**Background**

The limb-fitting centres of a public health service buy myoelectric hands by tender for adults who have lost a hand below the elbow. This order is for the medium left hand, with its wrist. It is worn every day under a protective glove. The forearm socket holds the battery and two muscle electrodes.

**Goals**

- Every digit moves on its own. A finger closes fully in 1 s, unloaded.
- The payload at one fingertip is 1 kg. It must stay held without battery current.
- Four hooked fingers carry 90 kg on a 20 mm handle lying 18 mm from the knuckle joints. One finger or the thumb alone carries 32 kg in the same way.
- The thumb swings through at least 85° across the palm. On command, 85° take at most 1.2 s. It can also be pushed round by hand without damage.
- The wearer turns and bends the wrist with the other hand. It bends at least 35° each way and locks in steps of 25° or less. Unlocked and held level, the hand must not droop.
- A clinic can exchange a finger in ten minutes with hand tools.
- One switch on the hand cuts power to all drives.

**Constraints**

- Coupling: the standard 35 mm quick-disconnect wrist, 19.5 mm long, with its four-pole coaxial contact.
- Supply: 7.4 V nominal, 6 to 8.4 V, at most 6 A.
- Size, for the glove: at most 90 mm across the knuckles without the thumb, and 260 mm from the coupling's end to the longest open fingertip. From knuckle to middle joint, measured along the finger, at most 50 mm, and 40 mm on the little finger.
- Mass: at most 750 g without the glove.
- Volume: 300 a year. Factory cost: at most 3,000 US dollars.
- The maker is a precision machine shop. Slanted faces need an extra clamping on an angle plate, and no piece may take more than twelve operations.

# The design

**What the loads ask for**

1. **The static load sizes the hand.** 32 kg is 314 N. At 18 mm from the knuckle it makes 5.65 N m. 90 kg shared by four fingers makes 4.0 N m each, so the single finger governs. On the middle finger, the same 314 N tips the knuckle bar with 17 N m, the frame's foot with 33 N m and the locked wrist with 37 N m.

**Where the drives go**

2. **Each digit carries its own motor.** Motors in the palm with cords to the fingers would make slimmer fingers, but every exchange would mean re-cording the hand. Here a finger is a module with a two-pole plug and one M3 screw, reached from the palm side with the covers on.

3. **The motors are 10 mm across.** Knuckle blocks 14.5 mm wide stand at pitches of 21.5, 19.5 and 18 mm, and the hand measures 79.7 mm over its covers. A 16 mm motor needs blocks of about 20.5 mm. Four of them, with the same least gap of 3.5 mm and the covers, come to 99 mm.

4. **A worm holds the load.** The motor gives 1.27 N m at its current limit, less than a quarter of the static load, so a free-running gear train could not hold it. The worm's lead angle is 4.9°. At a friction of 0.1 on 25° flanks the friction angle is 6.3°, so it locks itself. The price is an efficiency of about 30%.

5. **The worm lies across the finger, below the pivot.** A mitre pair turns the drive through 90°. With the worm in line with the motor, its bearing would push the motor's shoulder from 0.5 to 5.3 mm past the pivot. The little finger's middle joint would then lie at 40.8 mm instead of 36, beyond its 40 mm limit.

6. **Ratio 1600:1.** That is 64:1 in the motor's planetary head, 1:1 in the mitre pair and 25:1 in the worm. 30,000 rpm / 1600 is 112°/s, so 90° takes 0.8 s. The torque is 3.94 mN m × 1600 × 0.73 × 0.92 × 0.30 = 1.27 N m.

7. **The worm wheel stands still and the worm walks round it.** The wheel is a 4 mm thick sector of CuNi15Sn8 bronze, bought age-hardened, in one piece with its tail and the cord's eye. Worm and shaft are hardened 420 steel. At 5.65 N m the teeth push with 750 N (5.65 N m / 7.5 mm). I estimate 380 MPa in the teeth and 470 in the neck, so the bronze is ordered with a yield of at least 1.5 × 470 = 705 MPa. Hard-rolled phosphor bronze yields at 540.

8. **A cord bends the middle joint.** A doubled 0.9 mm UHMWPE cord runs from the fixed wheel to a pin in the fingertip's fork, and a spring opens the joint. 1 kg on the open tip pulls the cord with about 100 N. A second motor in each finger would cost more and find no room.

**A thumb that may be pushed**

9. **The rotator's motor is folded back over its gearhead.** In line, the 16 mm gearhead and 24 mm motor would reach 35 mm from the hand's middle, where the palm's side lies at 27.7 mm. A 4:1 spur box puts the motor above the 16:1 head. With a 30:1 worm this makes 1920:1 and 94°/s.

10. **A clutch protects the teeth.** Two nested disc springs press the wheel on its flange with 930 N. It slips at 930 N × 0.1 × (7.5 + 2.6) mm = 0.94 N m, above the drive's 0.69, so a blocked thumb stalls the motor instead of slipping. A Hall sensor reads the angle behind the clutch and stays right after a push. A horn on the frame stops the thumb one degree beyond either end of its 95° range.

**A wrist that locks within its own height**

11. **Teeth, not friction.** At the tongue's 12.5 mm radius, a friction lock would need 15 kN of clamping at a friction of 0.2. Instead a slider puts two tapered steel teeth into two notched ribs, with five positions 20° apart. They share 37 N m / 11.7 mm = 3200 N.

12. **Lock and springs sit below the pivot, not above it.** The palm's deck so begins 49.5 mm above the coupling's end. Two sprung tappets press on flats of the pivot pins and centre the hand with 2 × 76 N × 3.35 mm = 0.51 N m. The level hand needs about 0.33.

**Structure and money**

13. **7075-T6 aluminium for chassis and digits.** Steel of the same shapes would weigh nearly three times as much. The frame stands on a web, a post and a strut behind the rotator's motor. M4 screws, tightened to 5000 N, stand well in front of the edges that the joints tip about.

14. **Tools mostly where pieces repeat.** The ten mitre gears are metal-injection moulded, and the five fingertips and their pads are moulded. Covers are printed in PA12: a tool of, say, 10,000 dollars would put 33 dollars on each cover in a year of 300. The other metal pieces are mostly milled or turned.

15. **Worm wheels are fly-cut on the lathe.** Their gaps are throated to wrap the worm and bear along lines. The rotator's 30 gaps are cut three at each of ten indexings. With turning and tumbling, that makes exactly twelve operations.

**Power and wires**

16. A digit is limited to 1.7 A and the rotator to 0.74 A. All six stalled would draw 9.2 A, so while three stall the processor pauses the rest. The slide switch releases the gate of the supply transistor and cuts all drives. The supply crosses the wrist at its middle in AWG20. Motor wires are AWG28 and pass close beside the pivots, so they flex little.

**Bought parts**

- Coupling, gearmotors, rotator motor and gearhead
- Wrist and rotator bushes, disc springs, ball plunger, magnets
- Dowels, spring pins, screws, clutch nut and washer, cable sleeves, connectors and slide switch

**Making**

- Platform, frame and thumb carrier take the angle plate, because the thumb's axis leans 10°.
- The rotator's worm pair is run in with lapping compound, then washed and greased. As cut, its flanks have small steps.
- The top pivot's shoulder is faced to leave 0.05 mm of end play.

**Assembly and service**

1. Screw the wrist base to the coupling. Fit lock, springs, tongue and pins, then shell and plate over the leads.
2. Build the rotator on the platform. Add carrier and frame, and press in the top pivot.
3. Screw the chassis to the wrist, then add knuckle bar, thumb and boards.
4. Build each finger on the bench, lower it into its seat and tighten its screw.
5. Fit the back cover, then the palm cover.

The thumb's screw lies behind its carrier, so at least the back cover must come off to change it.

**Check against the brief**

- Digits moving on their own: met, each has its own motor.
- Finger closing, 1 s: met unloaded at 7.4 V, 0.8 s. At 6 V it works out at 0.99 s before start-up and drag, so it will probably miss. A faster winding would cost lift at 1.7 A, so the buyer must say whether the 1 s also applies at 6 V.
- 1 kg at the fingertip: the locked worm holds it without current, to be tested. Lifting it works out: the open finger gives 1.27 N m / (82 + 1.04 × 38) mm = 10.5 N of the 9.8 needed, and about 3.5 N while running. This takes the limit of 1.7 A, since 1.54 A would give only 9.5 N. Before release, the supplier must clear motor and gearhead for 1.7 A. The 7% to spare rests on an estimated efficiency and must also raise the finger's own weight, so the lift is to be tested, at 6 V too. The little finger's shorter motor may give only half its listed torque; the supplier must confirm it. If it does, the buyer must say whether that finger has to lift 1 kg too.
- 32 kg and 90 kg: to be proof-loaded, coupling included. With the wrist locked at 40° toward the palm, 90 kg would tip it with 883 N × 83 mm = 73 N m, twice what its lock is sized for. Teeth and ribs have to be worked out for that, or the buyer must agree to a straight wrist for such loads. If the wheel's neck gives way, 32 kg can land on a foot. In CuNi15Sn8 it has 705 / 470 = 1.5 against yield, where phosphor bronze would leave only 540 / 470 = 1.15. The stronger bronze costs more, and its wear and friction against the worm have to be tested, since the worm locks by that friction. The thumb's single M3 takes about 2.4 kN (13 N m about the block's rear edge, over 5.5 mm). Index and little finger also twist the bar.
- Thumb swing: met unloaded, 95° in all; 85° take 0.9 s at 7.4 V and 1.1 s at 6 V. The latter leaves under 0.1 s of the 1.2 for getting up to speed and friction, and is to be timed. Pushing by hand: to be tested. In a full key grip without the index, the thumb touches the back cover in its last degree or two and stalls there; the cover's edge must be cut back.
- Wrist: met, 40° each way in 20° steps; it turns in the coupling, against a ratchet. Droop: 0.51 against 0.33 N m, to be tested.
- Finger exchange: one screw, to be timed.
- Power switch: all drives are cut, to be tested.
- Width: met, 79.7 mm. Length: met, about 231 mm. Knuckle to middle joint: met, 44 mm at most and 36 on the little finger.
- Mass: the design figure is 628 g, and the pieces add up to an estimated 660 g. Both are under 750; to be weighed.
- Coupling and voltage: met by the bought coupling and 7.4 V motors. Current: 5.1 A with three digits stalled. Two stalled digits and four drives running at an estimated 0.6 A draw the most, 2 × 1.7 + 4 × 0.6 = 5.8 A of the 6; this draw and the pausing are to be tested.
- Glove: the joints have no seals and depend on it.
- Twelve operations: met by the worm wheels, which need the most.
- Cost: not costed, so the 3,000 dollars aren't shown; bought parts and machining times have to be priced before release. Printed covers, few moulds and the same worm drive in every digit serve it.

design.py (build123d, millimetres) builds the pieces and their assembly, and ends with product, the parts list, where each made piece names the folder of its shop programs. Its other words: bodies: what moves as one, the first standing still; joins: how the copies of a body hold; joints: a tree, each at 0 in the pose drawn; stops: copies that meet at the end of a range; couples: gears, screws, belts and cables; followers: pushed along until they touch; springs: their two ends; cables: drawn only; order: each copy with the way it comes from, and how far; show: about six seconds of the product at work; stands: false if it is held, hung or bolted down; mounted: what a wall, door or bench holds; yearly: how many are made in a year; spec: the ratings, loads, sizes and flows of such a product; drives: what moves each axis; tools: tool points with their payload; harnesses: wires and cables with their ends, holds and runs, cut to length. Part 1 of 4:

FILE: design.py
"""Myoelectric hand, medium, left: five motor digits, a powered thumb rotator, a locking flexion wrist and a quick-disconnect plug."""
import functools
import math
from bisect import bisect
from collections import namedtuple
from itertools import accumulate

from build123d import *


X, Y, Z = Vector(1, 0, 0), Vector(0, 1, 0), Vector(0, 0, 1)
CUT, KEEP = Mode.SUBTRACT, Mode.INTERSECT
COARSE = {1.6: 0.35, 2: 0.4, 2.5: 0.45, 3: 0.5, 4: 0.7}
FINE = 0.5  # pitch of motor noses and the clutch nut
PRESS = 0.02  # interference of press fits
PLAY = 0.03  # clearance of running fits
BOND = 0.04  # gap of slip fits that take retaining compound
LEAD_IN = 0.3
# A hole from `at` along `way`. kind: drill, flat (bottomed), ream, bore or tap; mouth: diameter of its 90 degree countersink.
Bore = namedtuple("Bore", "at way d depth kind mouth through", defaults=("drill", 0, False))


def polar(r, angle, about=(0, 0)):
    return about[0] + r * math.cos(math.radians(angle)), about[1] + r * math.sin(math.radians(angle))


# Outlines are lists of corners (u, v) or (u, v, radius). Rows are (height, across from, to, deep from, to, fullness, widest line); those of tips and pads give the depth before the width, and no widest line.

# ---- Plug: the quick-disconnect wrist standard of myoelectric hands, 35 mm with a coaxial contact
PLUG_D, PLUG_H = 35, 19.5
PLUG_RING_H, PLUG_FLANGE_Z, PLUG_CORE_D = 14.3, 15.3, 26
PLUG_GROOVES = [(7.4, 7.7, 0.3, 360), (11.6, 12.6, 1, 360), (10.6, 11.6, 1, 180)]  # from, to, depth, angle
PLUG_WELL_D, PLUG_WELL_Z = 16, 12.5  # room for the leads
BALL_D, BALL_COUNT, BALL_R, BALL_Z = 4, 20, 15.9, 5.3
PLUG_SCREWS = [(x, y) for x in (-7, 7) for y in (-12, 12)]

# ---- Flexion wrist
WRIST_Z, WRIST_SWING, LOCK_STEP = 39, 40, 20
SHELL_D, SHELL_CROWN, SHELL_FLAT, RIDGE_R = 52.4, 1, 22, 7
SHELL_EDGE, SHELL_BLEND = 0.7, 1
BASE_D, BASE_FLAT, BASE_TOP, TAB_RELIEF_X, TAB_RELIEF_R = 47.4, 20, 24.5, 22.4, 1.4
ARM_X0, ARM_X1, ARM_R, ARM_FOOT, ARM_KNEE_Z = 9.7, 14.7, 4.6, 7.5, 29.5
WRIST_PIN_D, WRIST_BUSH_D, PILOT_Z = 5, 7, 18
TONGUE_HALF, TONGUE_DEPTH, TONGUE_R, TONGUE_BELLY = 9.5, 10, 12.5, 34.7
# The lock: two tapered teeth in two notched ribs share 3200 N when 32 kg hang on a finger, and bend with 490 MPa
LOCK_RIBS, LOCK_TRAVEL, SLIDER_PLAY = [(-9.5, -6.5), (2.3, 5.3)], 4.2, 0.1
NOTCH_R, NOTCH_W, NOTCH_TAPER, NOTCH_ROUND = 10.9, 1.4, 15, 0.8
TOOTH_NOSE, TOOTH_NOSE_IN, TOOTH_NOSE_DROP = 0.7, 0.6, 0.5  # the wedge that leads a tooth into a notch from 3 degrees either side
# Pushed out of its open detent, the slider rests on the ribs under a spring of 4 to 2 N, and drops into the next notch that passes
LOCK_WIRE, LOCK_COIL_D, LOCK_COILS, LOCK_FREE, LOCK_SPRING_HOLE, LOCK_SPRING_AT = 0.3, 2.2, 23, 17.5, 9.5, (6.3, 23.8)
LOCK_FITTED = LOCK_SPRING_HOLE + LOCK_TRAVEL
SLIDER_Y0, SLIDER_Y1, SLIDER_Z0, BUTTON_TOP = 9, 14, 22, 29
SLIDER_FRONT, SLIDER_WINDOW, PEDESTAL_TOP, TOOTH_TOP = -8, (-4.8, 4.4), 25.6, 27.9
SLIDER_PLAN = [(-27.8, SLIDER_Y0, 0.8), (23.6, SLIDER_Y0, 0.8), (21, SLIDER_Y1, 0.8), (-25.2, SLIDER_Y1, 0.8)]
BUTTON_X, BUTTON_ROOT_R = 15, 1.2
MAGNET_D, MAGNET_H, MAGNET_X = 3, 1.5, 12
MAGNET_Y = (SLIDER_Y0 + SLIDER_Y1) / 2
# The detent: a ball plunger M4 x 9 clicks into two 90 degree dimples, and holds the slider at either end with 6 to 9 N, more than its spring gives
PLUNGER_D, PLUNGER_L, PLUNGER_BALL_D, PLUNGER_STROKE, DIMPLE_D = 4, 9, 2.5, 0.8, 2.3
PLUNGER_Z, PLUNGER_BOSS_HALF, PLUNGER_BOSS_TOP = 24.1, 3.5, 27.5
PLUNGER_Y, PLUNGER_BALL_Y = SLIDER_FRONT - SLIDER_PLAY, SLIDER_FRONT + DIMPLE_D / 2 - PLUNGER_BALL_D / math.sqrt(2)
PLUNGER_PRESSED = PLUNGER_Y + PLUNGER_STROKE - PLUNGER_BALL_Y - PLUNGER_BALL_D / 2
SHELL_ROOMS = [(15.2, 15.5, 33, 3.5), (17.8, 8, 39.5, 3.5), (23.75, 5, 42.8, 4.9), (22.3, 2.9, 43.9, 2.85)]  # half sizes, ceiling, corner
SHELL_WINDOW = (10.2, 13.2, 1.6)
SHELL_SCREWS = [(-18, -9.7), (18, -9.7)]
# Centring: two sprung tappets press on flats of the wrist's pins. Tipped either way, the edge of each flat pushes its tappet down:
# 2 x 76 N x 3.35 mm = 0.51 N m in the middle and 0.7 at the stops, against the 0.33 N m that the level hand weighs
CAM_D, CAM_X0, CAM_X1, CAM_FLAT_X, CAM_EDGE, CAM_PIN_END, CAM_PIN_X = 8, 14.8, 21.5, 14.6, 0.6, 2.5, 5.6
CAM_REACH = math.sqrt(CAM_D * (CAM_D / 4 - CAM_EDGE))
TAPPET_X, TAPPET_D, TAPPET_BORE, TAPPET_L, TAPPET_ROOF = 18.85, 8, 6.5, 15.5, 1.2
TAPPET_STROKE = polar(CAM_REACH, WRIST_SWING)[1] + CAM_EDGE - polar(CAM_EDGE, WRIST_SWING)[0]
TOWER_R, TOWER_TOP, TOWER_FLOOR = 4.8, 34, 20.7
COIL_WIRE, COIL_D, COIL_TURNS, COIL_FREE = 1.2, 6.3, 8, 21
COIL_FITTED = WRIST_Z - TAPPET_ROOF - TOWER_FLOOR
WIRE_SLOT, WIRE_SLEEVE_BORE, WIRE_SLEEVE_D = (-2.3, 2.3, -6.5, 7.5, 2), 3.2, 5
PLATE_T, PLATFORM_Z0, PLATFORM_Z1 = 2.66, 49.5, 55.5
TONGUE_TOP = PLATFORM_Z0 - PLATE_T
PLATE_PLAN = [(-26, -21.5, 19), (26.5, -21.5, 20), (26.5, 19.5, 20), (-26, 19.5, 20)]
PLATE_SLOT = (-2.6, 3.6, -2.5, 12, 2.5)
TONGUE_SCREWS = [(-6.5, -7.5), (6.5, -7.5), (-6.5, 7.5), (7.3, 7.7)]
PLATFORM_SCREWS = [(2.5, -16.6), (16.5, -11.7), (-9.4, 13.5), (-14.6, 12.7)]
DOWEL_D, DOWEL_IN, WRIST_DOWELS = 2, 3, [(-2.2, -8.2), (-7.6, 3)]  # a dowel is fast in the lower piece, down to its floor, and slips into the upper
CROSS_PIN_D, CROSS_PIN_L, DRIFT_WAY_D = 1.5, 8, 2  # both pins of the wrist drive right through, one by a relief in the inner rib

Digit = namedtuple("Digit", "name x z length lean")
OPEN_LEAN, FINGER_SWING, OPEN_BEND, TENDON_RATIO = 18, 90, 8, 1.04  # the ratio runs between 0.9 and 1.15 over the travel
THUMB_OPEN_LEAN, THUMB_SWING = 32, 71  # swung to the side, its pad meets the index at a lean of 101
KNUCKLE_Y, THUMB_Y = 4.5, -19
INDEX = Digit("index", -27.5, 144.5, 44, 36)
MIDDLE = Digit("middle", -6, 147, 44, OPEN_LEAN)
RING = Digit("ring", 13.5, 142, 42, OPEN_LEAN)
LITTLE = Digit("little", 31.5, 137, 36, OPEN_LEAN)
THUMB = Digit("thumb", -16.5, 89.5, 48.5, 60)
FINGERS = [INDEX, MIDDLE, RING, LITTLE]
DIGITS = [*FINGERS, THUMB]

# ---- Digit drive, about the knuckle pivot: x across, y to the back of the finger, z along it
WORM_MODULE, WORM_LEAD, WORM_D, WORM_L, WORM_HUB_D = 0.6, 1.89, 6.95, 5.6, 4.4
WORM_FLANK, TIP_CLEARANCE = 25, 0.12  # pressure angle, and room under the tips
WHEEL_TEETH, WHEEL_W, WHEEL_HUB_R, BACKLASH = 25, 4, 2.8, 0.06
TOOTH_GAIN = 0.2  # the bronze teeth are this much thicker than standard, and the steel thread as much thinner
WORM_Z, MOTOR_Y = -11, 13.5
SECTOR_FROM, SECTOR_TO, SECTOR_ROOT = -93.6, 36, -101  # the middles of the first and last gap, and where the rim runs into the tail
SECTOR_GAPS, WHEEL_R = round((SECTOR_TO - SECTOR_FROM) * WHEEL_TEETH / 360) + 1, WORM_MODULE - WORM_Z - WORM_D / 2
TENDON_D, EYE, EYE_D, EYE_ROUND, EYE_LUG_R, EYE_LUG_W = 0.9, polar(6.1, 49), 1.5, 0.5, 1.55, 1.6
THREADING_AT, THREADING_D = polar(math.hypot(*EYE), -16), 2  # lines up with the eye when the finger is half closed
ROD_D, ROD_L, BUSH_D, BUSH_FLANGE_D, BUSH_FLANGE_W, LUG_R = 3, 8, 4.5, 5.2, 0.5, 3.2
SHAFT_D, SHAFT_FLAT, NECK_D, STUB_D, STUB_FLAT = 3.13, 1.25, 2.46, 2, 0.75
BEARING_BORE, NECK_BORE = 3.175, 2.5  # the larger is reamed 1/8 inch
BEARING_D, BEARING_W, BEARING_FLANGE_D, BEARING_FLANGE_W, END_PLAY = 5, 2.5, 6.2, 0.6, 0.08
WALL_IN, WALL_OUT = WORM_L / 2 + BEARING_FLANGE_W, WORM_L / 2 + BEARING_W
MITRE_MODULE, MITRE_TEETH, MITRE_D, MITRE_HUB_D, MITRE_BACKLASH = 0.4, 16, 6.9, 5, 0.04
MITRE_NOSE, MITRE_ROOT, MITRE_HEEL, MITRE_BACK = 2.4, 3.9, 4.9, 6.5  # from the apex
MOTOR_D, MOTOR_LONG, MOTOR_SHORT, NOSE_D = 10, 34.5, 28.5, 8
TAG_R, TAG_H, TAG_ROOM_D, TAG_ROOM_H = 2.4, 0.4, 8, 1.3  # the solder tags on the motor's end have room at any angle
SEAM_Z0, SEAM_Z1, CASE_PLATE_Z = -0.2, 0.5, -3
CASE_HALF, CASE_PLATE_HALF, CASE_FLANGE_HALF, CASE_SLOT = 4.6, 5.9, 6.8, WHEEL_W / 2 + 0.05
POST_Y0, POST_Y1, POST_Z0, POST_Z1, POST_HALF = 3.5, 7, 4.4, 8.6, 5.5
CASE_SLOT_Y, CASE_SLOT_Z, CASE_WINDOW_Z, CASE_FOOT_Z = 8.4, -7.8, -6.8, -15
CASE_FRONT, CASE_REAR, CASE_KNEE_Z = -6.1, 6.7, -7.2
CASE_SIDE = [(-3, 1.1), (CASE_FRONT, CASE_KNEE_Z), (CASE_FRONT, CASE_FOOT_Z), (CASE_REAR, CASE_FOOT_Z), (CASE_REAR, CASE_WINDOW_Z), (9.4, -4.5),
             (9.4, SEAM_Z1), (POST_Y1, SEAM_Z1), (POST_Y1, POST_Z0), (POST_Y0, POST_Z0), (POST_Y0, LUG_R, 1.2), (0, LUG_R)]
CLAMP_X, CLAMP_Z = 3.7, 6.6
SNAP_Y, SNAP_Z, SNAP_D = 10, -1.6, 1.6

# ---- Knuckle block, about the same pivot
BLOCK_HALF, BLOCK_FRONT, BLOCK_BACK, BLOCK_NOSE_R, BLOCK_SHOULDER_R, BLOCK_H = 7.25, -8, 6, 4.5, 2.5, 24
BLOCK_WALL_Y, BLOCK_ROOM, BLOCK_TOP, SLOT_FLOOR = -3.8, 6.15, -2.3, -11
BLOCK_HEEL, BLOCK_FLOOR = -21.3, -18.5
BLOCK_BROW = [(BLOCK_FRONT, -BLOCK_H), (BLOCK_FRONT, -8.6, 10), (-5.3, BLOCK_TOP, 1), (-3.6, BLOCK_TOP), (-2.4, -6.6, 1.6)]
BLOCK_SIDE = [*BLOCK_BROW, (1.5, -6.6, 1), (1.5, BLOCK_HEEL), (BLOCK_BACK, BLOCK_HEEL), (BLOCK_BACK, -BLOCK_H)]
THUMB_SIDE = [*BLOCK_BROW, (2.6, -6.6), (2.6, BLOCK_FLOOR), (BLOCK_BACK, BLOCK_FLOOR), (BLOCK_BACK, -BLOCK_H)]
THUMB_STOP_HALF, THUMB_STOP_Y, THUMB_STOP_Z = 3.5, -1.7, -9  # an opening thumb stalls on this ledge, a finger on the block's wall
CHEEK_X0, CHEEK_X1, CHEEK_Y = 7.5, 9.1, 1
CHEEK_SIDE = [(CHEEK_Y, -22), (CHEEK_Y, 2, 4), (17, 2, 5), (17, -12.5, 1), (6, -22, 2)]
CHEEK_HOLES, CHEEK_HOLE_D = [(5, -3), (5, -9.5), (5, -16), (11.3, -3), (11.3, -9.8)], 3.8
TAIL_Y0, TAIL_Y1, TAIL_Z, TAIL_PLAY = -7.07, -4.13, -23.7, 0.06
WHEEL_SCREW, WHEEL_SCREW_X = (-5.8, -8.6), 4.9
CLOSING_STOP = [(-2.25, 1.3), (-4.7, 0.4, 0.3)]  # the motor stalls when its housing meets this face
TAIL_SIDE = [(0, 0), *CLOSING_STOP, (-5.3, BLOCK_TOP), (BLOCK_FRONT, -8.2, 2), (BLOCK_FRONT, -10.2), (TAIL_Y0, -10.7, 0.8), (TAIL_Y0, TAIL_Z, 0.5), (TAIL_Y1, TAIL_Z, 0.5),
             (TAIL_Y1, BLOCK_HEEL, 1), (-2, -16), (-2, -12), (-3.4, -7.6, 1), polar(WHEEL_R, SECTOR_ROOT)]
TENON_W, TENON_Y0, TENON_Y1, TENON_L, THUMB_TENON_L = 5.5, -4, 5, 8, 2
DIGIT_SCREW_DROP, SEAT_H, SEAT_BACK = 5, 10, 8
FEED_DROP, FEED_HOLE_D, FEED_SLEEVE_L = 5.2, 3, 5
CONTACT_X, CONTACT_W, CONTACT_L, CONTACT_PITCH, PLUG_BODY_H, SOCKET_H = 4.85, 2.5, 5, 2, 2.5, 4
SOLDER_TAIL, THUMB_SOCKET_RISE = 2, 2  # the thumb's socket stands half in its block, which leaves the tails free in the carrier's back

# ---- Knuckle cap
CAP_R, CAP_WALL, CAP_FLOOR, CAP_FRONT, CAP_EAR_R = 7.1, 0.95, -16.5, 0.8, 2.8
CAP_SIDE = [(-CAP_EAR_R, SEAM_Z0), (-3, -5, 1.5), (CAP_FRONT, -6), (CAP_FRONT, CAP_FLOOR), (22, CAP_FLOOR), (22, SEAM_Z0)]

# ---- Motor housing
COLLAR_HALF, COLLAR_FRONT, COLLAR_Z, COLLAR_TOP, COLLAR_SHOULDER_R, BRIDGE_Z = 6.9, 2, 7, 9.8, 2, 2.4
COLLAR_SIDE = [(POST_Y0, SEAM_Z1), (POST_Y0, BRIDGE_Z), (2.8, BRIDGE_Z), (COLLAR_FRONT, 3.4), (COLLAR_FRONT, COLLAR_TOP, 1), (9.5, COLLAR_TOP, 2), (12.5, COLLAR_Z, 2), (21, COLLAR_Z), (21, SEAM_Z1)]
TUBE_ROOT, TUBE_END = (6.5, 5.8, 4.8), (5.9, 6.1, 4.2)  # half width, palm face, palm corners
HANDLE_Z = 18  # where a handle of 20 mm lies in the hooked finger
COLLAR_DIMPLE, COLLAR_DIMPLE_DEPTH = (8.2, 12.6, 2.45, 4.95, 1.2), 0.2
HEAD_R, SHELF_DROP, BORE_DROP, SPRING_SLOT = 4.7, 4.3, 6.8, 1.7
LIP_R, LOOP_ROOM_Y, SPRING_FLOOR = 3, -3, -1.5
# About the middle joint: the tendon slides on the round lip, and its eyes lie in the hollow above it when the finger is closed
SPRING_SLOT_SIDE = [(-9, -BORE_DROP), (-5.5, -BORE_DROP), (-5.5, -5.7, LIP_R), (-5.2, -5.05), (LOOP_ROOM_Y, -5.05, 2.1), (LOOP_ROOM_Y, SPRING_FLOOR), (9, SPRING_FLOOR), (9, 6), (-9, 6)]
CHANNEL_D, CHANNEL_R, TENDON_CHANNEL_ANGLE, WIRE_CHANNEL_ANGLE, WHEEL_ROOM_Z = 3.5, 4.8, -90, -44, 6
FAIRLEAD_Y, FAIRLEAD_Z, FAIRLEAD_R, FAIRLEAD_ROUND, FAIRLEAD_FLARE = MOTOR_Y - CHANNEL_R, POST_Z1 + 0.2, 2.5, 6, 25  # the trumpet mouth of the tendon's channel
FAIRLEAD_CENTRE = (CHANNEL_D / 2 + 0.02 + FAIRLEAD_ROUND, FAIRLEAD_Z + polar(FAIRLEAD_ROUND, FAIRLEAD_FLARE)[1])
WIRE_CHANNEL_R = (MOTOR_D / 2 + CHANNEL_R + CHANNEL_D / 2) / 2
ROLLER_Y, ROLLER_DROP, ROLLER_D, ROLLER_L, EAR_R, EAR_X, EAR_FRONT, TENDON_WAY_Y = 5.7, 9, 3.2, 4.7, 1.5, 4, 3.8, 8
PIN_D = 1
STUD_D, STUD_L, STUD_HEAD_D = 2, 3.5, 4.5
SPRING_ANCHOR, SPRING_END, SPRING_D, SPRING_WIRE = polar(3.4, 55), (0.3, 21.5), 2.8, 0.4
SPRING_COILS, SPRING_FREE = 35, 18.4  # the length is taken inside the hooks

# ---- Fingertip, about the middle joint
FORK_IN, FORK_HALF, FORK_TOP, FORK_WINDOW_Z = 6.05, 7.1, 9, 7.4
FORK_STOP_Z = 3.2  # the return spring draws this face onto the heel of the housing, which so sets the open tip
FORK_SIDE = [(-4.3, -4.3, 4.2), (4.3, -4.3, 4.2), (4.3, FORK_STOP_Z), (6.3, FORK_STOP_Z), (6.6, FORK_TOP), (-3.6, FORK_TOP), (-4.3, 5, 3)]
FORK_END = [(-FORK_HALF, -6), (FORK_HALF, -6), (FORK_HALF, 6.6, 4.6), (-FORK_HALF, 6.6, 4.6)]
FORK_FRONT = [(-FORK_HALF, -5), (FORK_HALF, -5), (FORK_HALF, 6.2), (6.7, FORK_TOP), (-6.7, FORK_TOP), (-FORK_HALF, 6.2)]
FORK_ROOM = [(-7, -5), (4.3, -5), (4.3, 5), (1.2, 5), (1.2, 7), (-1.5, 7), (-1.5, FORK_TOP), (-7, FORK_TOP)]
THUMB_HEAD, THUMB_HEEL_Z, THUMB_FORK_IN = (-4.1, 4.1, 0, 6.4, 0, 1.6), 2.4, TUBE_END[0] + PLAY / 2
THUMB_FORK_ROOM = [*FORK_ROOM[:2], (4.3, 6.7), (-1.5, 6.7), *FORK_ROOM[-2:]]
THUMB_FORK_SCREWS, THUMB_FORK_SEAT = [(-2.1, 4.3), (2.1, 4.3)], 6.9
TENDON_PIN, TENDON_PIN_D = (-1.9, 5.6), 2  # 1 kg on the open fingertip pulls 100 N, and bends the pin with 380 MPa; it yields at 1400
INSERT_D, INSERT_Y, INSERT_TOP, INSERT_FLOOR = 7, 0.3, 23.2, -1.5
TIP_SCREWS, TIP_SCREW_X = (13.6, 18.4), 4.8
TIP_END = 27.5
TIP_ROWS = [(FORK_TOP, -5.6, 6.6, -6.7, 6.7, 3), (14, -5.2, 5.7, -5.5, 5.5, 2.5), (21, -4.6, 5.1, -4.9, 4.9, 2.2), (25, -4.9, 5.9, -5.1, 5.1, 2.1), (TIP_END, -5.4, 5.3, -5.1, 5.1, 2.1)]
PAD_ROWS = [(0, -5, 4.5, -4.6, 4.6, 2.1), (3.5, -6.2, 2.9, -4.6, 4.6, 2.1), (8, -8.2, 0, -4.7, 4.7, 2.1), (11.5, -9.6, -1.7, -4.8, 4.8, 2.2), (14.3, -9, -2.5, -4, 4, 2.2), (16, -7, -3.6, -1.8, 1.8, 2.1)]
PAD_FACE = [(-11, 1.6), (-2.6, 19.4), (-12, 19.4)]
LITTLE_PAD_ROWS = [(0, -5.2, 4.5, -4.6, 4.6, 2.1), (4.3, -7.6, 2, -4.7, 4.7, 2.1), (7.8, -9.2, -0.7, -4.8, 4.8, 2.2), (10.6, -8.6, -1.9, -4, 4, 2.2), (12.3, -6.6, -3.2, -1.8, 1.8, 2.1)]
LITTLE_PAD_FACE = [(-10.6, -2.1), (-2.2, 15.7), (-12, 15.7)]
THUMB_PAD_ROWS = [(0, -5.2, 4.4, -4.9, 4.9, 2.2), (3, -5.2, 3.6, -5.1, 5.1, 2.5), (6, -4.6, 3.1, -5.2, 5.2, 2.8), (9, -3, 3.2, -5, 5, 3), (10.5, -1, 2.6, -3.6, 3.6, 3)]
THUMB_PAD_FACE = [(-7, 2), (2.5, 12.5), (-7, 12.5)]
# A pad is moulded round a flat bone of the fingertip, which runs on behind its gripping face, and keys through holes in it
Bone = namedtuple("Bone", "side keys")
BONE_W, BONE_KEY_D = 3.6, 2
BONE = Bone([(-3.3, 0), (2.7, 0), (1.2, 3.5), (-1.6, 8), (-4.1, 14.4, 0.6), (-6.5, 8.2, 2)], [(-1.7, 3.6), (-3.9, 8)])
LITTLE_BONE = Bone([(-3.5, 0), (2.7, 0), (0.3, 4.3), (-3.8, 10.5, 0.6), (-6.1, 4.6, 2)], [(-2.9, 4.4)])
THUMB_BONE = Bone([(-3.6, 0), (2.8, 0), (1.7, 4), (1.7, 9.6, 0.6), (-3.6, 3.8, 2)], [(-0.7, 3.4)])

ROTATOR_AT, ROTATOR_LEAN, ROTATOR_POSE, ROTATOR_RANGE = Vector(THUMB.x, -9, 59.5), 10, -3, (-90, 5)
ROTATOR = Location(ROTATOR_AT, (-ROTATOR_LEAN, 0, 0))
AXIS_UP, AXIS_BACK = Plane(ROTATOR).z_dir, Plane(ROTATOR).y_dir
ROTATOR_TEETH, ROTATOR_CENTRES, ROTATOR_W = 30, 12.5, 3.2
ROTATOR_R = ROTATOR_CENTRES - WORM_D / 2 + WORM_MODULE
_, DRIVE_Y, DRIVE_Z = ROTATOR_AT + AXIS_BACK * ROTATOR_CENTRES
SPIGOT_D, SPIGOT_FOOT, SPIGOT_FLANGE_D, SPIGOT_FLANGE_Z, SPIGOT_END_D, SPIGOT_TOP = 5, -7.3, 16, -2.4, 4, 10.6  # its foot stays clear of the seat's floor
SPIGOT_COLLAR_D, SPIGOT_COLLAR_Z, SPIGOT_CONE_Z, CLUTCH_LAND, CLUTCH_DISH = 8.4, -3.6, -3.1, 1, 0.1  # the wheel lies on a land at the rim of the dished flange
DISC_D, DISC_BORE, DISC_T, DISC_H, DISC_COUNT, WASHER_T, NUT_H = 15, 5.2, 0.7, 1.05, 2, 0.15, 2.5
NUT_Z = ROTATOR_W / 2 + DISC_H + (DISC_COUNT - 1) * DISC_T + WASHER_T  # the carrier's pinned hub lies just above the nut, which so can't back off
ROTATOR_BUSH_D, ROTATOR_BUSH_L, WHEEL_ROOM_R = 9, 4, 10
ROTATOR_BUSH_Z = SPIGOT_COLLAR_Z - ROTATOR_BUSH_L
HUB_R, HUB_Z, CROSS_PIN_Z, CRANK_Z, ARM_Z, CARRIER_TOP, FLANGE_UNDER = 4.4, 6.05, 8.3, 17.3, 40.3, 43.8, 47.3  # along the axis
CARRIER_SEAT_Y, CARRIER_T, CARRIER_SHOULDER = THUMB_Y + BLOCK_H, 4.8, 25
CARRIER_SWEEP = [(16.8, 18), (11.2, CARRIER_TOP)]  # radius and height of its coned back, which passes the main board by 1.3 and its unclipped pins by 1
# Seen from the thumb's pivot, its feed lies in a groove in the carrier's back, goes down a well and leaves the crank, near the axis, through a sleeve that grips it
FEED_KNEE, FEED_WELL, FEED_WELL_D, FEED_EXIT_Z = (CONTACT_X, 4.5), (-1.5, 11), 4, -22
CRANK_FRONT = [(-HUB_R, HUB_Z), (-HUB_R, 9.4), (-3.4, 9.7), (2.3, 23.6, 1.5)]
RING_D, RING_BORE, RING_H, RING_Z = 12, 6, 2, CARRIER_TOP - 1.1  # the ring magnet, whose field turns with the thumb
PIVOT_D, PIVOT_SEAT, PIVOT_HEAD_D, PIVOT_TOP, PIVOT_MOUTH = 5, 50.3, 6.5, 51, 52.5
CARRIER_END_PLAY = 0.05  # keeps the wheel's throat centred on the worm
# The rotator's end stop is a horn that hangs from the frame's flange. One degree beyond its range, the thumb's block meets the horn's front,
# or a heel on the carrier's arm its side. Sizes are from the axis
HORN_X0, HORN_X1, HORN_FRONT, HORN_ROOT, HORN_KNEE, HORN_TIP = -13.5, -9, BLOCK_HALF + 0.2, 2.5, 34, 31
HEEL_FRONT, HEEL_ANGLE = 4, ROTATOR_RANGE[1] + 1
ARCH_R, ARCH_END_R, ARCH_END_X = 3.8, 4.6, -25.5
GEARHEAD_X0, GEARHEAD_RATIO, INPUT_FLAT = -5, 16, 1
BOX_X, BOX_WALL, BOX_T, LID_T = 11, 2, 5, 0.91
SPUR_MODULE, PINION_TEETH, IDLER_TEETH, GEAR_TEETH, SPUR_W, SPUR_BORE, MOTOR_RISE = 0.3, 10, 20, 40, 2.6, 2.5, 12
IDLER_REACH, PINION_REACH = SPUR_MODULE * (GEAR_TEETH + IDLER_TEETH) / 2, SPUR_MODULE * (IDLER_TEETH + PINION_TEETH) / 2
IDLER_ANGLE = 90 + math.degrees(math.acos((IDLER_REACH ** 2 + MOTOR_RISE ** 2 - PINION_REACH ** 2) / (2 * IDLER_REACH * MOTOR_RISE)))
IDLER_AT = polar(IDLER_REACH, IDLER_ANGLE)
ROTATOR_MOTOR_L, ROTATOR_NOSE_D = 24, 5
BOX_HALF, BOX_TOP, BOX_FOOT, BOX_FOOT_T, BOX_SINK, BOX_SCREW = 7.4, 17.7, 12, 2, 1, 9.8  # the feet sit like a key in the platform
LID_SCREWS, LID_HOLE_D = [(4.8, 8.6), (-4.7, 15.1)], 1.9
SHROUD_TOP, SHROUD_PEAK, SHROUD_BACK, SHROUD_WALL, SHROUD_SCREWS = 65.5, 68, -1.6, 1.2, [(-5.2, -18.2), (-4.4, -4.6)]

# ---- Chassis
PALM_EDGE = -1.8
SHROUD_STEP = [(-11.5, SHROUD_TOP - 0.9), (-7.5, SHROUD_PEAK, 2), (PALM_EDGE - 0.2, SHROUD_PEAK, 0.8), (PALM_EDGE - 0.2, SHROUD_TOP - 0.9)]  # the shroud's roof rises toward the palm cover
SHROUD_STEP_SIDE = [(-20.2, SHROUD_TOP - 1), (-19.3, SHROUD_PEAK + 0.1, 1.2), (-2.6, SHROUD_PEAK + 0.1), (-2.6, SHROUD_TOP - 1)]
PLATFORM_PLAN = [(PALM_EDGE, -22.3), (PALM_EDGE, -20.3), (25.6, -20.3, 19), (25.6, 18, 17.5), (-24.6, 18, 16), (-24.6, 1), (PALM_EDGE - 10, 1), (PALM_EDGE - 10, -22.3)]
PLATFORM_NOSE = [(-10, -22.3), (-10, 7.9), (ARCH_END_X, 7.9), (ARCH_END_X, -1.3), (-29.3, -4.5, 6), (-29.3, -22.3, 13)]
PLATFORM_WINDOW = [(-5.6, -2.2, 1.6), (9.5, -2.2), (9.5, -4.5, 1.6), (17.5, -4.5, 1.6), (17.5, 11.3, 1.6), (10.4, 11.3, 1.6), (10.4, 8.5), (6.8, 8.5), (6.8, 13.5, 1.6), (-2.8, 13.5, 1.6),
                   (-2.8, 8.8), (-5.6, 8.8, 1.6)]
PLUG_NOTCH, PLUG_NOTCH_Z = (-3.7, 7.7, 11, 20), 50.9
WEB_X0, WEB_X1, POST_X0, POST_X1, FRAME_BACK = 1, 4, 18.4, 23.2, 8.5
# The knuckle bar seats on one plane, the flange's top, which carries both of its screws. Beyond the step it clears the frame
BAR_SOLE, BAR_STEP_X, BAR_RELIEF = RING.z - BLOCK_H - SEAT_H, 9.9, 0.3
FRAME_TOP, FLANGE_TOP, FLANGE_X, FLANGE_FRONT = BAR_SOLE - BAR_RELIEF, INDEX.z - BLOCK_H - SEAT_H, -25, -6
FRAME_FRONT = -3
# A strut behind the rotator's motor, tied to web and post by a rail, gives the frame its heel against a load on the fingers
STRUT_X0, STRUT_X1, STRUT_BACK, RAIL_Y, RAIL_Z0, RAIL_Z1, BEAM_Z = 7.5, 10.6, 10.7, 3.5, 78.4, 84.4, 101
WEB_SIDE = [(-12.5, PLATFORM_Z1), (FRAME_FRONT, PLATFORM_Z1), (FRAME_FRONT, RAIL_Z0, 3.5), (FRAME_BACK, RAIL_Z0), (FRAME_BACK, FRAME_TOP), (FRAME_FRONT, FRAME_TOP), (FRAME_FRONT, 101), (-12.5, 85)]
WEB_FOOT = [(0.3, FRAME_FRONT), (0.3, -13), (5.9, -13), (9, -10.2), (9, FRAME_FRONT)]
POST_FOOT = [(POST_X0, FRAME_FRONT), (24.4, FRAME_FRONT), (24.4, 7.5), (22, STRUT_BACK), (POST_X0, STRUT_BACK)]
POST_X = (POST_X0 + POST_X1) / 2
# 32 kg on the middle finger tip the knuckle bar with 17 N m and the frame with 33. The M4 of either joint stands well in front of the edge that it tips about.
# Tightened to 5000 N (M4, 3.6 N m) and 3000 N (M3, 1.6 N m), the screws keep both joints shut
FRAME_SCREW, POST_SCREWS, POST_SCREW_SINK = (4.4, -8.8), [(21.4, -1), (21.4, 5.3)], 3.1
BAR_SCREWS = [((-12.3, 5.5, FLANGE_TOP), 3, 5.8, 4), ((5.9, 1.2, FLANGE_TOP), 4, 7.3, 3)]  # place, thread, counterbore, metal under the head
FRAME_DOWELS, BAR_DOWELS = [(8.3, -12.9, PLATFORM_Z1), (21.1, -4.8, PLATFORM_Z1)], [(-10.5, 1.4, FLANGE_TOP), (POST_X, 1.4, FRAME_TOP)]
BAR_FRONT, BAR_BACK, BAR_BOSS_X = -0.5, KNUCKLE_Y + SEAT_BACK, 0.3
LITTLE_SEAT_CORNER = [(37.5, 102), (40, 102), (40, 110)]
PALM_SCREW = (3.5, 81.4)
BACK_SCREWS = [(-17.8, 114.5, BAR_BACK, 22.5), (26.3, 109.2, BAR_BACK, 20.5), (-5.5, 52.8, 18, 19)]  # x, z, face of the chassis, seat of the head

# ---- Boards
BOARD_Y, BOARD_T, SMALL_BOARD_T = 11.2, 1, 0.8
BOARD_PLAN = [(-12, 65, 1), (20, 65, 1), (30, 84, 1), (30, 102, 1), (-12, 102, 1)]
BOARD_SCREWS, BOARD_HOLE_D, SMALL_HOLE_D = [(POST_X, 80), (3.5, 91)], 2.2, 1.8
BOARD_SOCKETS = {"J1": (2, 65), "J2": (-5.9, 102), "J7": (3.5, 102), "J3": (12.6, 102), "J4": (-12, 83.7), "J5": (-12, 69), "J6": (-12, 91.2)}  # on its edges
SWITCH = Location(Plane((15.6, -10.8, 63), x_dir=(*polar(1, 35), 0), z_dir=(*polar(1, -55), 0)))  # the back of the switch board
SWITCH_BOARD, SWITCH_SCREW_X, SWITCH_TRAVEL, SWITCH_BODY = (-9.4, 9.4, -4, 7), 7.2, 2, (8.6, 4.4, 4.5)
SWITCH_LEG_D, SWITCH_LEG_PITCH, SWITCH_LEADS = 0.9, 2, (-3.6, 5.2)
SENSOR_PLAN = [(-8.4, -13, 1), (-0.5, -13, 1), (-0.5, -9, 1), (13, -9, 1), (13, 4.6, 1), (-8.4, 4.6, 1)]  # seen from below
SENSOR_SCREWS, SENSOR_HOLE_D, SENSOR_LEADS, SENSOR_AT = [(-5.5, 1.5), (10.5, 1.5)], 5.6, (-4.4, -11.6), polar(8.5, -45)

# ---- Covers
COVER_WALL = 1.5
PALM_ROWS = [(PLATFORM_Z0, -27, 27.7, -22.3, 20, (2.7, 2.7), -1), (60, -27, 27.7, -22.2, 20.5, (2.7, 2.7), -1), (72, -29.5, 30.8, -19.8, 22.3, (2.9, 2.6), 1),
             (88, -33, 35, -15.2, 24.3, (3.2, 2.8), 4), (104, -36, 39.8, -8.8, 26.2, (3.6, 3.6), 7), (118, -38.2, 41.4, -5.8, 27, (3.8, 4.4), 9),
             (128, -38.3, 41.4, -5.5, 26.2, (3.8, 4.4), 9), (136, -37.5, 40.9, -5.5, 24, (3.8, 4.4), 9), (142, -36, 39.6, -5.5, 20, (3.8, 4.4), 9)]
HOOD_ROWS = [(-32, -4, 4, -3, 17, (2.2, 6), 10), (-22, -7.5, 7.5, -4, 20.6, (2.2, 6), 11), (-12, -8.9, 8.9, -5, 22.4, (2.2, 8), 12), (-2, -9.2, 9.2, -6, 22.8, (2.2, 8), 12.5), (9, -9.1, 9.1, -6, 21.8, (2.2, 8), 12)]
HOOD_ROOM, HOOD_MOUTH, HOOD_EDGE = 7.55, 7.4, 17
THUMB_SIDE_EDGE = [(8.3, 40), (8.3, 62, 4), (5, 68, 6), (6.2, 97, 3), (1.5, 103, 2), (1.5, 109.5), (6.2, 111), (6.2, 141, 2), (10.8, 143.5, 2), (10.8, 170)]
# Beside the index the cover's edge curls in to the knuckle block, and so clears the thumb in a key grip
CURL_IN = [(-42, 0), (INDEX.x - HOOD_ROOM, 0), (INDEX.x - HOOD_ROOM, 8.2, 3), (-38, 13.5), (-42, 13.5)]
CURL_OUT, CURL_Z0, CURL_Z1 = [(-42, 0), (-36.1, 0), (-36.1, 7.2, 3), (-39.6, 13.5), (-42, 13.5)], 100, 144
SEAM = [(-7, 40), (-7, 60), (2.2, 104), (2.2, 170)]
PALM_COVER_FRONT = [(PALM_EDGE + 0.2, 40), (50, 40), (50, 102.7), (23.9, 102.7, 1), (23.9, 112.7), (18.5, 112.7), (18.5, 107.8, 1), (6.6, 107.8, 1),
                    (6.6, 117.7), (0.2, 117.7), (0.2, 95), (PALM_EDGE + 0.2, 84)]
PALM_COVER_SEAT = [(PALM_EDGE, -21.4), (PALM_EDGE + 1.6, -20.5), (25.8, -20.5, 19.2), (25.8, 0), (PALM_EDGE, 0)]  # room for the platform
RIB_Y, RIB_T = 1.5, 1.4
SWITCH_RECESS, RECESS_DEPTH = (-6.8, 6.8, -4, 4, 0.8), 0.5


# ---- Holes
def dowel_seat(at, gap=0.0):
    return Bore(at, -Z, DOWEL_D + gap, DOWEL_IN, "ream", 2.3)


def dowel_hole(at, depth=DOWEL_IN + 0.2, through=False):
    return Bore(at, Z, DOWEL_D + 0.02, depth, "ream", 2.4, through)


BASE_BORES = [*[Bore((x, y, BASE_TOP), -Z, 6.4, 2.7, "flat") for x, y in PLUG_SCREWS],
              *[Bore((x, y, BASE_TOP - 2.7), -Z, 2.7, 2.3, "drill", 5.6, True) for x, y in PLUG_SCREWS],
              *[Bore((MAGNET_X + s, MAGNET_Y, SLIDER_Z0), -Z, 3.1, MAGNET_H + 0.1, "flat") for s in (0, LOCK_TRAVEL)],
              Bore((0, 0, SLIDER_Z0), -Z, WIRE_SLEEVE_D, SLIDER_Z0 - PILOT_Z, "drill", 5.6, True),
              *[Bore((s * TAPPET_X, 0, TOWER_TOP), -Z, TAPPET_D, TOWER_TOP - TOWER_FLOOR, "bore") for s in (-1, 1)],
              *[Bore((s * TAPPET_X, 0, PLUG_H), Z, 1.5, TOWER_FLOOR - PLUG_H, through=True) for s in (-1, 1)],  # vents
              Bore((0, -BASE_FLAT, PLUNGER_Z), Y, 4.2, 2.5, "flat"), Bore((0, 2.5 - BASE_FLAT, PLUNGER_Z), Y, PLUNGER_D, BASE_FLAT + SLIDER_FRONT - 2.5, "tap", 0, True),
              *[Bore((x, y, PLUG_H), Z, 2.7, 5, "drill", 5.6, True) for x, y in SHELL_SCREWS],
              Bore((ARM_X1, 0, WRIST_Z), -X, WRIST_BUSH_D, 2 * ARM_X1, "ream", 7.5, True)]
SHELL_BORES = [Bore((x, y, BASE_TOP), Z, 2.5, 6, "tap") for x, y in SHELL_SCREWS]
TONGUE_BORES = [*[Bore((x, y, TONGUE_TOP), -Z, 2.5, 4.5, "tap") for x, y in TONGUE_SCREWS], *[dowel_seat((x, y, TONGUE_TOP), BOND / 2) for x, y in WRIST_DOWELS],
                *[Bore((s * CAM_PIN_X, 0, TONGUE_TOP), -Z, CROSS_PIN_D, TONGUE_TOP - TONGUE_BELLY, through=True) for s in (-1, 1)],
                Bore((CAM_PIN_X, 0, WRIST_Z - TONGUE_R), Z, DRIFT_WAY_D, TONGUE_BELLY - WRIST_Z + TONGUE_R, "flat"),
                Bore((TONGUE_HALF, 0, WRIST_Z), -X, WRIST_PIN_D, 2 * TONGUE_HALF, "ream", 5.5, True)]
CAM_PIN_BORES = [Bore((0, WRIST_PIN_D / 2, CAM_PIN_X), -Y, CROSS_PIN_D, WRIST_PIN_D, through=True)]
SLIDER_BORES = [Bore((MAGNET_X, MAGNET_Y, SLIDER_Z0), Z, 3.1, MAGNET_H + 0.1, "flat"), *[Bore((-x, SLIDER_FRONT, PLUNGER_Z), Y, 1, 1.2, "drill", DIMPLE_D) for x in (0, LOCK_TRAVEL)],
                Bore((LOCK_RIBS[1][1], *LOCK_SPRING_AT), -X, LOCK_COIL_D + 0.3, LOCK_SPRING_HOLE, "flat")]
PLATE_BORES = [*[Bore((x, y, PLATFORM_Z0), -Z, 2.7, PLATE_T, "drill", 5.7, True) for x, y in TONGUE_SCREWS],
               *[Bore((x, y, PLATFORM_Z0), -Z, 2.5, PLATE_T, "tap", 0, True) for x, y in PLATFORM_SCREWS], *[dowel_hole((x, y, TONGUE_TOP), PLATE_T, True) for x, y in WRIST_DOWELS]]
PLATFORM_BORES = [*[Bore((x, y, PLATFORM_Z1), -Z, 4.8, 2.5, "flat") for x, y in PLATFORM_SCREWS],
                  *[Bore((x, y, PLATFORM_Z1 - 2.5), -Z, 2.7, 3.5, through=True) for x, y in PLATFORM_SCREWS],
                  Bore((*FRAME_SCREW, PLATFORM_Z0), Z, 4.3, 6, "drill", 9.1, True), *[Bore((x, y, PLATFORM_Z0), Z, 5.8, POST_SCREW_SINK, "flat") for x, y in POST_SCREWS],
                  *[Bore((x, y, PLATFORM_Z0 + POST_SCREW_SINK), Z, 3.2, 6 - POST_SCREW_SINK, through=True) for x, y in POST_SCREWS],
                  *[Bore((x, y, PLATFORM_Z0), Z, 3.5, 4, "flat") for x, y in SHROUD_SCREWS], *[Bore((x, y, PLATFORM_Z0 + 4), Z, 1.9, 2, through=True) for x, y in SHROUD_SCREWS],
                  *[Bore((BOX_X + BOX_T / 2, DRIVE_Y + s * BOX_SCREW, PLATFORM_Z1 - BOX_SINK), -Z, 2, 5, "tap", 0, True) for s in (-1, 1)],
                  *map(dowel_seat, FRAME_DOWELS), *[dowel_hole((x, y, PLATFORM_Z0), PLATFORM_Z1 - PLATFORM_Z0, True) for x, y in WRIST_DOWELS],
                  Bore((ARCH_END_X, DRIVE_Y, DRIVE_Z), X, BEARING_D, THUMB.x + WALL_OUT - ARCH_END_X, "ream", 5.6, True)]
BUSH_SEAT = Bore(ROTATOR_AT + AXIS_UP * SPIGOT_FLANGE_Z, -AXIS_UP, ROTATOR_BUSH_D, SPIGOT_FLANGE_Z - ROTATOR_BUSH_Z, "bore")
FRAME_BORES = [Bore((*FRAME_SCREW, PLATFORM_Z1), Z, 4, 7.2, "tap"), *[Bore((x, y, PLATFORM_Z1), Z, 3, 6, "tap") for x, y in POST_SCREWS],
               *[Bore(at, -Z, d, t, "tap", 0, True) for (at, d, *_), t in zip(BAR_SCREWS, (5.9, FLANGE_TOP - BEAM_Z))],
               *[Bore((x, BOARD_Y, z), -Y, 2, 5, "tap") for x, z in BOARD_SCREWS], Bore((PALM_SCREW[0], WEB_SIDE[0][0], PALM_SCREW[1]), Y, 3, 6, "tap"),
               *[Bore((SWITCH * Pos(s * SWITCH_SCREW_X, 0)).position, -Plane(SWITCH).z_dir, 1.6, 2.8, "tap") for s in (-1, 1)],
               *[Bore((ROTATOR * Pos(x, -y, FLANGE_UNDER + 4.4)).position, -AXIS_UP, 1.6, 4.4, "tap", 0, True) for x, y in SENSOR_SCREWS],
               *map(dowel_hole, FRAME_DOWELS), *map(dowel_seat, BAR_DOWELS)]

PIVOT_BORES = [Bore(ROTATOR_AT + AXIS_UP * PIVOT_MOUTH, -AXIS_UP, PIVOT_HEAD_D + 0.3, PIVOT_MOUTH - PIVOT_SEAT, "flat"),
               Bore(ROTATOR_AT + AXIS_UP * PIVOT_SEAT, -AXIS_UP, PIVOT_D, PIVOT_SEAT - FLANGE_UNDER, "ream", 0, True)]
BAR_BORES = [*[Bore((f.x, KNUCKLE_Y + BLOCK_FRONT, f.z - BLOCK_H - DIGIT_SCREW_DROP), Y, 6.1, 1.7, "flat") for f in FINGERS],
             *[Bore((f.x, KNUCKLE_Y + BLOCK_FRONT + 1.7, f.z - BLOCK_H - DIGIT_SCREW_DROP), Y, 3.2, 3, through=True) for f in FINGERS],
             *[Bore((f.x + CONTACT_X, BAR_BACK, f.z - BLOCK_H - FEED_DROP), -Y, FEED_HOLE_D, 7, through=True) for f in FINGERS],
             *[Bore((x, y, z + 12.5), -Z, head, 12.5 - floor, "flat") for (x, y, z), _, head, floor in BAR_SCREWS],
             *[Bore((x, y, z + floor), -Z, d + 0.2, floor, through=True) for (x, y, z), d, _, floor in BAR_SCREWS],
             *[Bore((x, face, z), -Y, 2.5, 7, "tap") for x, z, face, _ in BACK_SCREWS[:2]], *[dowel_hole((x, y, max(z, BAR_SOLE))) for x, y, z in BAR_DOWELS]]
PLATFORM_BORES += [Bore((x, face, z), -Y, 2.5, 4.7, "tap") for x, z, face, _ in BACK_SCREWS[2:]]
CARRIER_BORES = [Bore((0, 0, HUB_Z), Z, SPIGOT_END_D, SPIGOT_TOP - HUB_Z + 0.3, "ream", 4.5), Bore((0, 0, RING_Z), -Z, BUSH_D, RING_Z - ARM_Z, "ream", 0, True),
                 Bore((HUB_R, 0, CROSS_PIN_Z), -X, CROSS_PIN_D, 2 * HUB_R, through=True)]
SPIGOT_BORES = [Bore((SPIGOT_END_D / 2, 0, CROSS_PIN_Z), -X, CROSS_PIN_D, SPIGOT_END_D, through=True)]
BOX_BORES = [Bore((0, 0, 0), Z, NOSE_D, BOX_WALL, "tap", 0, True), Bore((0, MOTOR_RISE, 0), Z, ROTATOR_NOSE_D, BOX_WALL, "tap", 0, True),
             Bore((*IDLER_AT, 0), Z, SPUR_BORE - PRESS, BOX_WALL, "ream", 2.9, True), *[Bore((x, y, BOX_T), -Z, 1.6, BOX_T, "tap", 0, True) for x, y in LID_SCREWS],
             *[Bore((s * BOX_SCREW, PLATFORM_Z1 - DRIVE_Z - BOX_SINK, BOX_T / 2), Y, 2.2, BOX_SINK + BOX_FOOT_T, through=True) for s in (-1, 1)]]
WHEEL_SCREW_BORES = [Bore((BLOCK_HALF, *WHEEL_SCREW), -X, 3.1, BLOCK_HALF - WHEEL_SCREW_X, "flat"), Bore((WHEEL_SCREW_X, *WHEEL_SCREW), -X, 1.65, 3.2, through=True),
                     Bore((-BLOCK_HALF, *WHEEL_SCREW), X, 1.6, 5.6, "tap", 0, True)]
BLOCK_BORES = [*WHEEL_SCREW_BORES, Bore((0, TENON_Y1, -BLOCK_H - DIGIT_SCREW_DROP), -Y, 3, TENON_Y1 - TENON_Y0, "tap", 0, True)]
THUMB_BLOCK_BORES = [*WHEEL_SCREW_BORES, Bore((0, 0.5, -BLOCK_H - THUMB_TENON_L), Z, 3, BLOCK_HEEL + 0.7 + BLOCK_H + THUMB_TENON_L, "tap", 0, True),
                     *[Bore((s * CHEEK_X1, y, z), X * -s, CHEEK_HOLE_D, CHEEK_X1 - CHEEK_X0, "drill", 4.3, True) for s in (-1, 1) for y, z in CHEEK_HOLES]]
SECTOR_BORES = [Bore((0, 0, WHEEL_W / 2), -Z, ROD_D - PRESS, WHEEL_W, "ream", 3.3, True), Bore((*WHEEL_SCREW, WHEEL_W / 2), -Z, 1.65, WHEEL_W, through=True),
                Bore((*EYE, EYE_LUG_W / 2), -Z, EYE_D, EYE_LUG_W, through=True)]
CASE_BORES = [Bore((CASE_HALF, 0, 0), -X, BUSH_D, 2 * CASE_HALF, "ream", 0, True), Bore((0, CASE_FRONT, WORM_Z), Y, BEARING_D, CASE_REAR - CASE_FRONT, "ream", 0, True),
              Bore((0, MOTOR_Y, SEAM_Z1), -Z, NOSE_D, SEAM_Z1 - CASE_PLATE_Z, "tap", 0, True),
              *[Bore((s * CLAMP_X, POST_Y0, CLAMP_Z), Y, 2, POST_Y1 - POST_Y0, "tap", 0, True) for s in (-1, 1)],
              *[Bore((s * CASE_HALF, 0, 0), X * -s, BUSH_FLANGE_D + 0.1, BUSH_FLANGE_W, "flat") for s in (-1, 1)],
              *[Bore((s * CASE_HALF, *THREADING_AT), X * -s, THREADING_D, CASE_HALF - CASE_SLOT, through=True) for s in (-1, 1)],
              *[Bore((s * CASE_PLATE_HALF, SNAP_Y, SNAP_Z), X * -s, SNAP_D, 0.7, "flat") for s in (-1, 1)]]
FORK_BORES = [Bore((FORK_HALF, 0, 0), -X, STUD_HEAD_D, 2 * FORK_HALF, "ream", 4.9, True), *[Bore((INSERT_D / 2, INSERT_Y, z), -X, 2, 1.8, "tap", 0, True) for z in TIP_SCREWS]]
THUMB_FORK_BORES = [*FORK_BORES, *[Bore((s * FORK_HALF, *at), X * -s, 3.7, FORK_HALF - THUMB_FORK_SEAT, "flat") for s in (-1, 1) for at in THUMB_FORK_SCREWS],
                    *[Bore((s * THUMB_FORK_SEAT, *at), X * -s, 2.1, 1.1, through=True) for s in (-1, 1) for at in THUMB_FORK_SCREWS]]
THUMB_HEAD_BORES = [Bore((Pos(0, MOTOR_Y, THUMB.length) * Rot(OPEN_BEND, 0, 0) * Pos(s * TUBE_END[0], *at)).position, X * -s, 2, 4.6, "tap") for s in (-1, 1) for at in THUMB_FORK_SCREWS]
FINGER_FORK_BORES = [*FORK_BORES, Bore((INSERT_D / 2, *SPRING_END), -X, PIN_D, INSERT_D, through=True)]
FORK_PIN_BORES = [Bore((FORK_HALF, *TENDON_PIN), -X, TENDON_PIN_D, 2 * FORK_HALF, "ream", 2.3, True)]


def housing_bores(digit):
    length, floor = digit.length, min(digit.length, MIDDLE.length) - BORE_DROP
    channel = lambda angle, end: Bore((*polar(CHANNEL_R, angle, (0, MOTOR_Y)), WHEEL_ROOM_Z), Z, CHANNEL_D, end - WHEEL_ROOM_Z, "flat")
    bores = [channel(WIRE_CHANNEL_ANGLE, floor + TAG_ROOM_H), Bore((0, MOTOR_Y, SEAM_Z1), Z, MOTOR_D + 0.1, floor - SEAM_Z1, "flat"),
             Bore((0, MOTOR_Y, floor), Z, TAG_ROOM_D, TAG_ROOM_H, "flat"), Bore((TUBE_END[0], MOTOR_Y, length), -X, STUD_D, 2 * TUBE_END[0], "ream", 2.4, True),
             *[Bore((s * CLAMP_X, COLLAR_FRONT, CLAMP_Z), Y, 2.2, POST_Y0 - COLLAR_FRONT, through=True) for s in (-1, 1)]]
    if digit is THUMB:
        return bores + THUMB_HEAD_BORES
    return [*bores, channel(TENDON_CHANNEL_ANGLE, floor), Bore((EAR_X, ROLLER_Y, length - ROLLER_DROP), -X, PIN_D, 2 * EAR_X, through=True),
            *[Bore((s * TUBE_END[0], MOTOR_Y + SPRING_ANCHOR[0], length + SPRING_ANCHOR[1]), X * -s, PIN_D, TUBE_END[0] + 0.1, through=True) for s in (-1, 1)]]


# ---------------------------------------------------------------- Sketches and features
def outline(corners):
    """A sketch through corners (u, v), each rounded if it has a radius."""
    points, edges, joints = [Vector(*c[:2]) for c in corners], [], []
    for k, corner in enumerate(corners):
        p = points[k]
        if len(corner) < 3 or not corner[2]:
            joints.append((p, p))
            continue
        a, b = (points[k - 1] - p).normalized(), (points[(k + 1) % len(points)] - p).normalized()
        half = math.acos(a.dot(b)) / 2
        leg = corner[2] / math.tan(half)
        joints.append((p + a * leg, p + b * leg))
        edges.append(Edge.make_three_point_arc(p + a * leg, p + (a + b).normalized() * corner[2] * (1 / math.sin(half) - 1), p + b * leg))
    edges += [Edge.make_line(joints[k - 1][1], joints[k][0]) for k in range(len(joints)) if (joints[k - 1][1] - joints[k][0]).length > 1e-6]
    face = Face(Wire(edges))
    return face if face.normal_at().Z > 0 else -face


def rect(u0, u1, v0, v1, r=0, r_top=None):
    r_top = r if r_top is None else r_top
    return outline([(u0, v0, r), (u1, v0, r), (u1, v1, r_top), (u0, v1, r_top)])


def slot(a, b, width):
    run, r = Vector(*b) - Vector(*a), width / 2
    return Plane((*a, 0), x_dir=run, z_dir=Z) * rect(-r, run.length + r, -r, r, r)


def disc(r, at=(0, 0)):
    return Pos(*at) * Face(Wire.make_circle(r))


def along_x(sketch, x0, x1, mode=Mode.ADD):
    """Extrudes a sketch drawn in y and z."""
    extrude(Plane.YZ.offset(x0) * sketch, x1 - x0, X, mode=mode)


def along_y(sketch, y0, y1, mode=Mode.ADD):
    """Extrudes a sketch drawn in x and z."""
    extrude(Plane.XZ.offset(-y0) * sketch, y1 - y0, Y, mode=mode)


def along_z(sketch, z0, z1, mode=Mode.ADD, at=Location()):
    """Extrudes a sketch drawn in x and y of the frame `at`."""
    extrude(at * Pos(0, 0, z0) * sketch, z1 - z0, Plane(at).z_dir, mode=mode)


def turn(profile, mode=Mode.ADD, at=Location()):
    """Revolves corners (radius, z) about z of the frame `at`."""
    revolve(at * (Plane.XZ * outline(profile)), Axis(at.position, Plane(at).z_dir), mode=mode)


def pitch(d):
    return COARSE.get(d, FINE)


def pilot(bore):
    """Diameter and full depth of the drill that opens a hole."""
    d = round({"tap": bore.d - pitch(bore.d), "ream": round(bore.d, 1) - 0.2, "bore": bore.d - 0.4}.get(bore.kind, bore.d), 2)
    return d, bore.depth + (0 if bore.through else {"tap": 2 * pitch(bore.d), "ream": 0.6}.get(bore.kind, 0))


def drill(bores):
    for b in bores:
        d, deep = pilot(b)
        point = 0 if b.through or b.kind in ("flat", "bore") else d / 2 * math.tan(math.radians(20))
        mouth = [(b.mouth / 2, 0), (b.d / 2, (b.mouth - b.d) / 2)] if b.mouth else [(b.d / 2, 0)]
        step = [(d / 2, b.depth), (d / 2, deep)] if deep > b.depth else []
        turn([(0, 0), *mouth, (b.d / 2, b.depth), *step, (0, deep + point)], CUT, Location(Plane(b.at, z_dir=b.way)))


def ring(inner, outer, z0, z1, edge=0.0):
    """The profile of a sleeve, or of a pin if inner is 0, with chamfered ends."""
    r = outer / 2
    return [(inner / 2, z0), *([(r - edge, z0), (r, z0 + edge), (r, z1 - edge), (r - edge, z1)] if edge else [(r, z0), (r, z1)]), (inner / 2, z1)]


def flatted(d, flat):
    """A round section with a flat at x = flat."""
    y = math.sqrt(d * d / 4 - flat * flat)
    return Face(Wire([Edge.make_three_point_arc((flat, y), (-d / 2, 0), (flat, -y)), Edge.make_line((flat, -y), (flat, y))]))


def flank(module, teeth, backlash, pressure=20):
    """Radius and half angle of an involute tooth at its root, base, middle and tip."""
    r = module * teeth / 2
    base, root, tip = r * math.cos(math.radians(pressure)), r - 1.25 * module, r + module
    involute = lambda radius: math.tan(a := math.acos(min(base / radius, 1))) - a
    low = max(base, root)
    return [(radius, math.degrees(math.pi / 2 / teeth - backlash / 2 / r + involute(r) - involute(radius))) for radius in (root, low, (low + tip) / 2, tip)]


def toothed(side, teeth):
    """The section of a gear with a tooth on +x."""
    edges = []
    for k in range(teeth):
        left, right = ([polar(r, 360 * k / teeth + s * a) for r, a in side] for s in (1, -1))
        for points in (left, right):
            edges += [Edge.make_line(*points[:2])] if side[1][0] > side[0][0] else []
            edges.append(Edge.make_three_point_arc(*points[1:]))
        edges += [Edge.make_line(right[3], left[3]), Edge.make_line(left[0], polar(side[0][0], 360 * (k + 1) / teeth - side[0][1]))]
    return Face(Wire(edges))


def thread_half(r):
    """Half the thickness of the worm's thread at this radius."""
    return (WORM_LEAD / 2 - TOOTH_GAIN) / 2 - (r - WORM_D / 2) * math.tan(math.radians(WORM_FLANK))
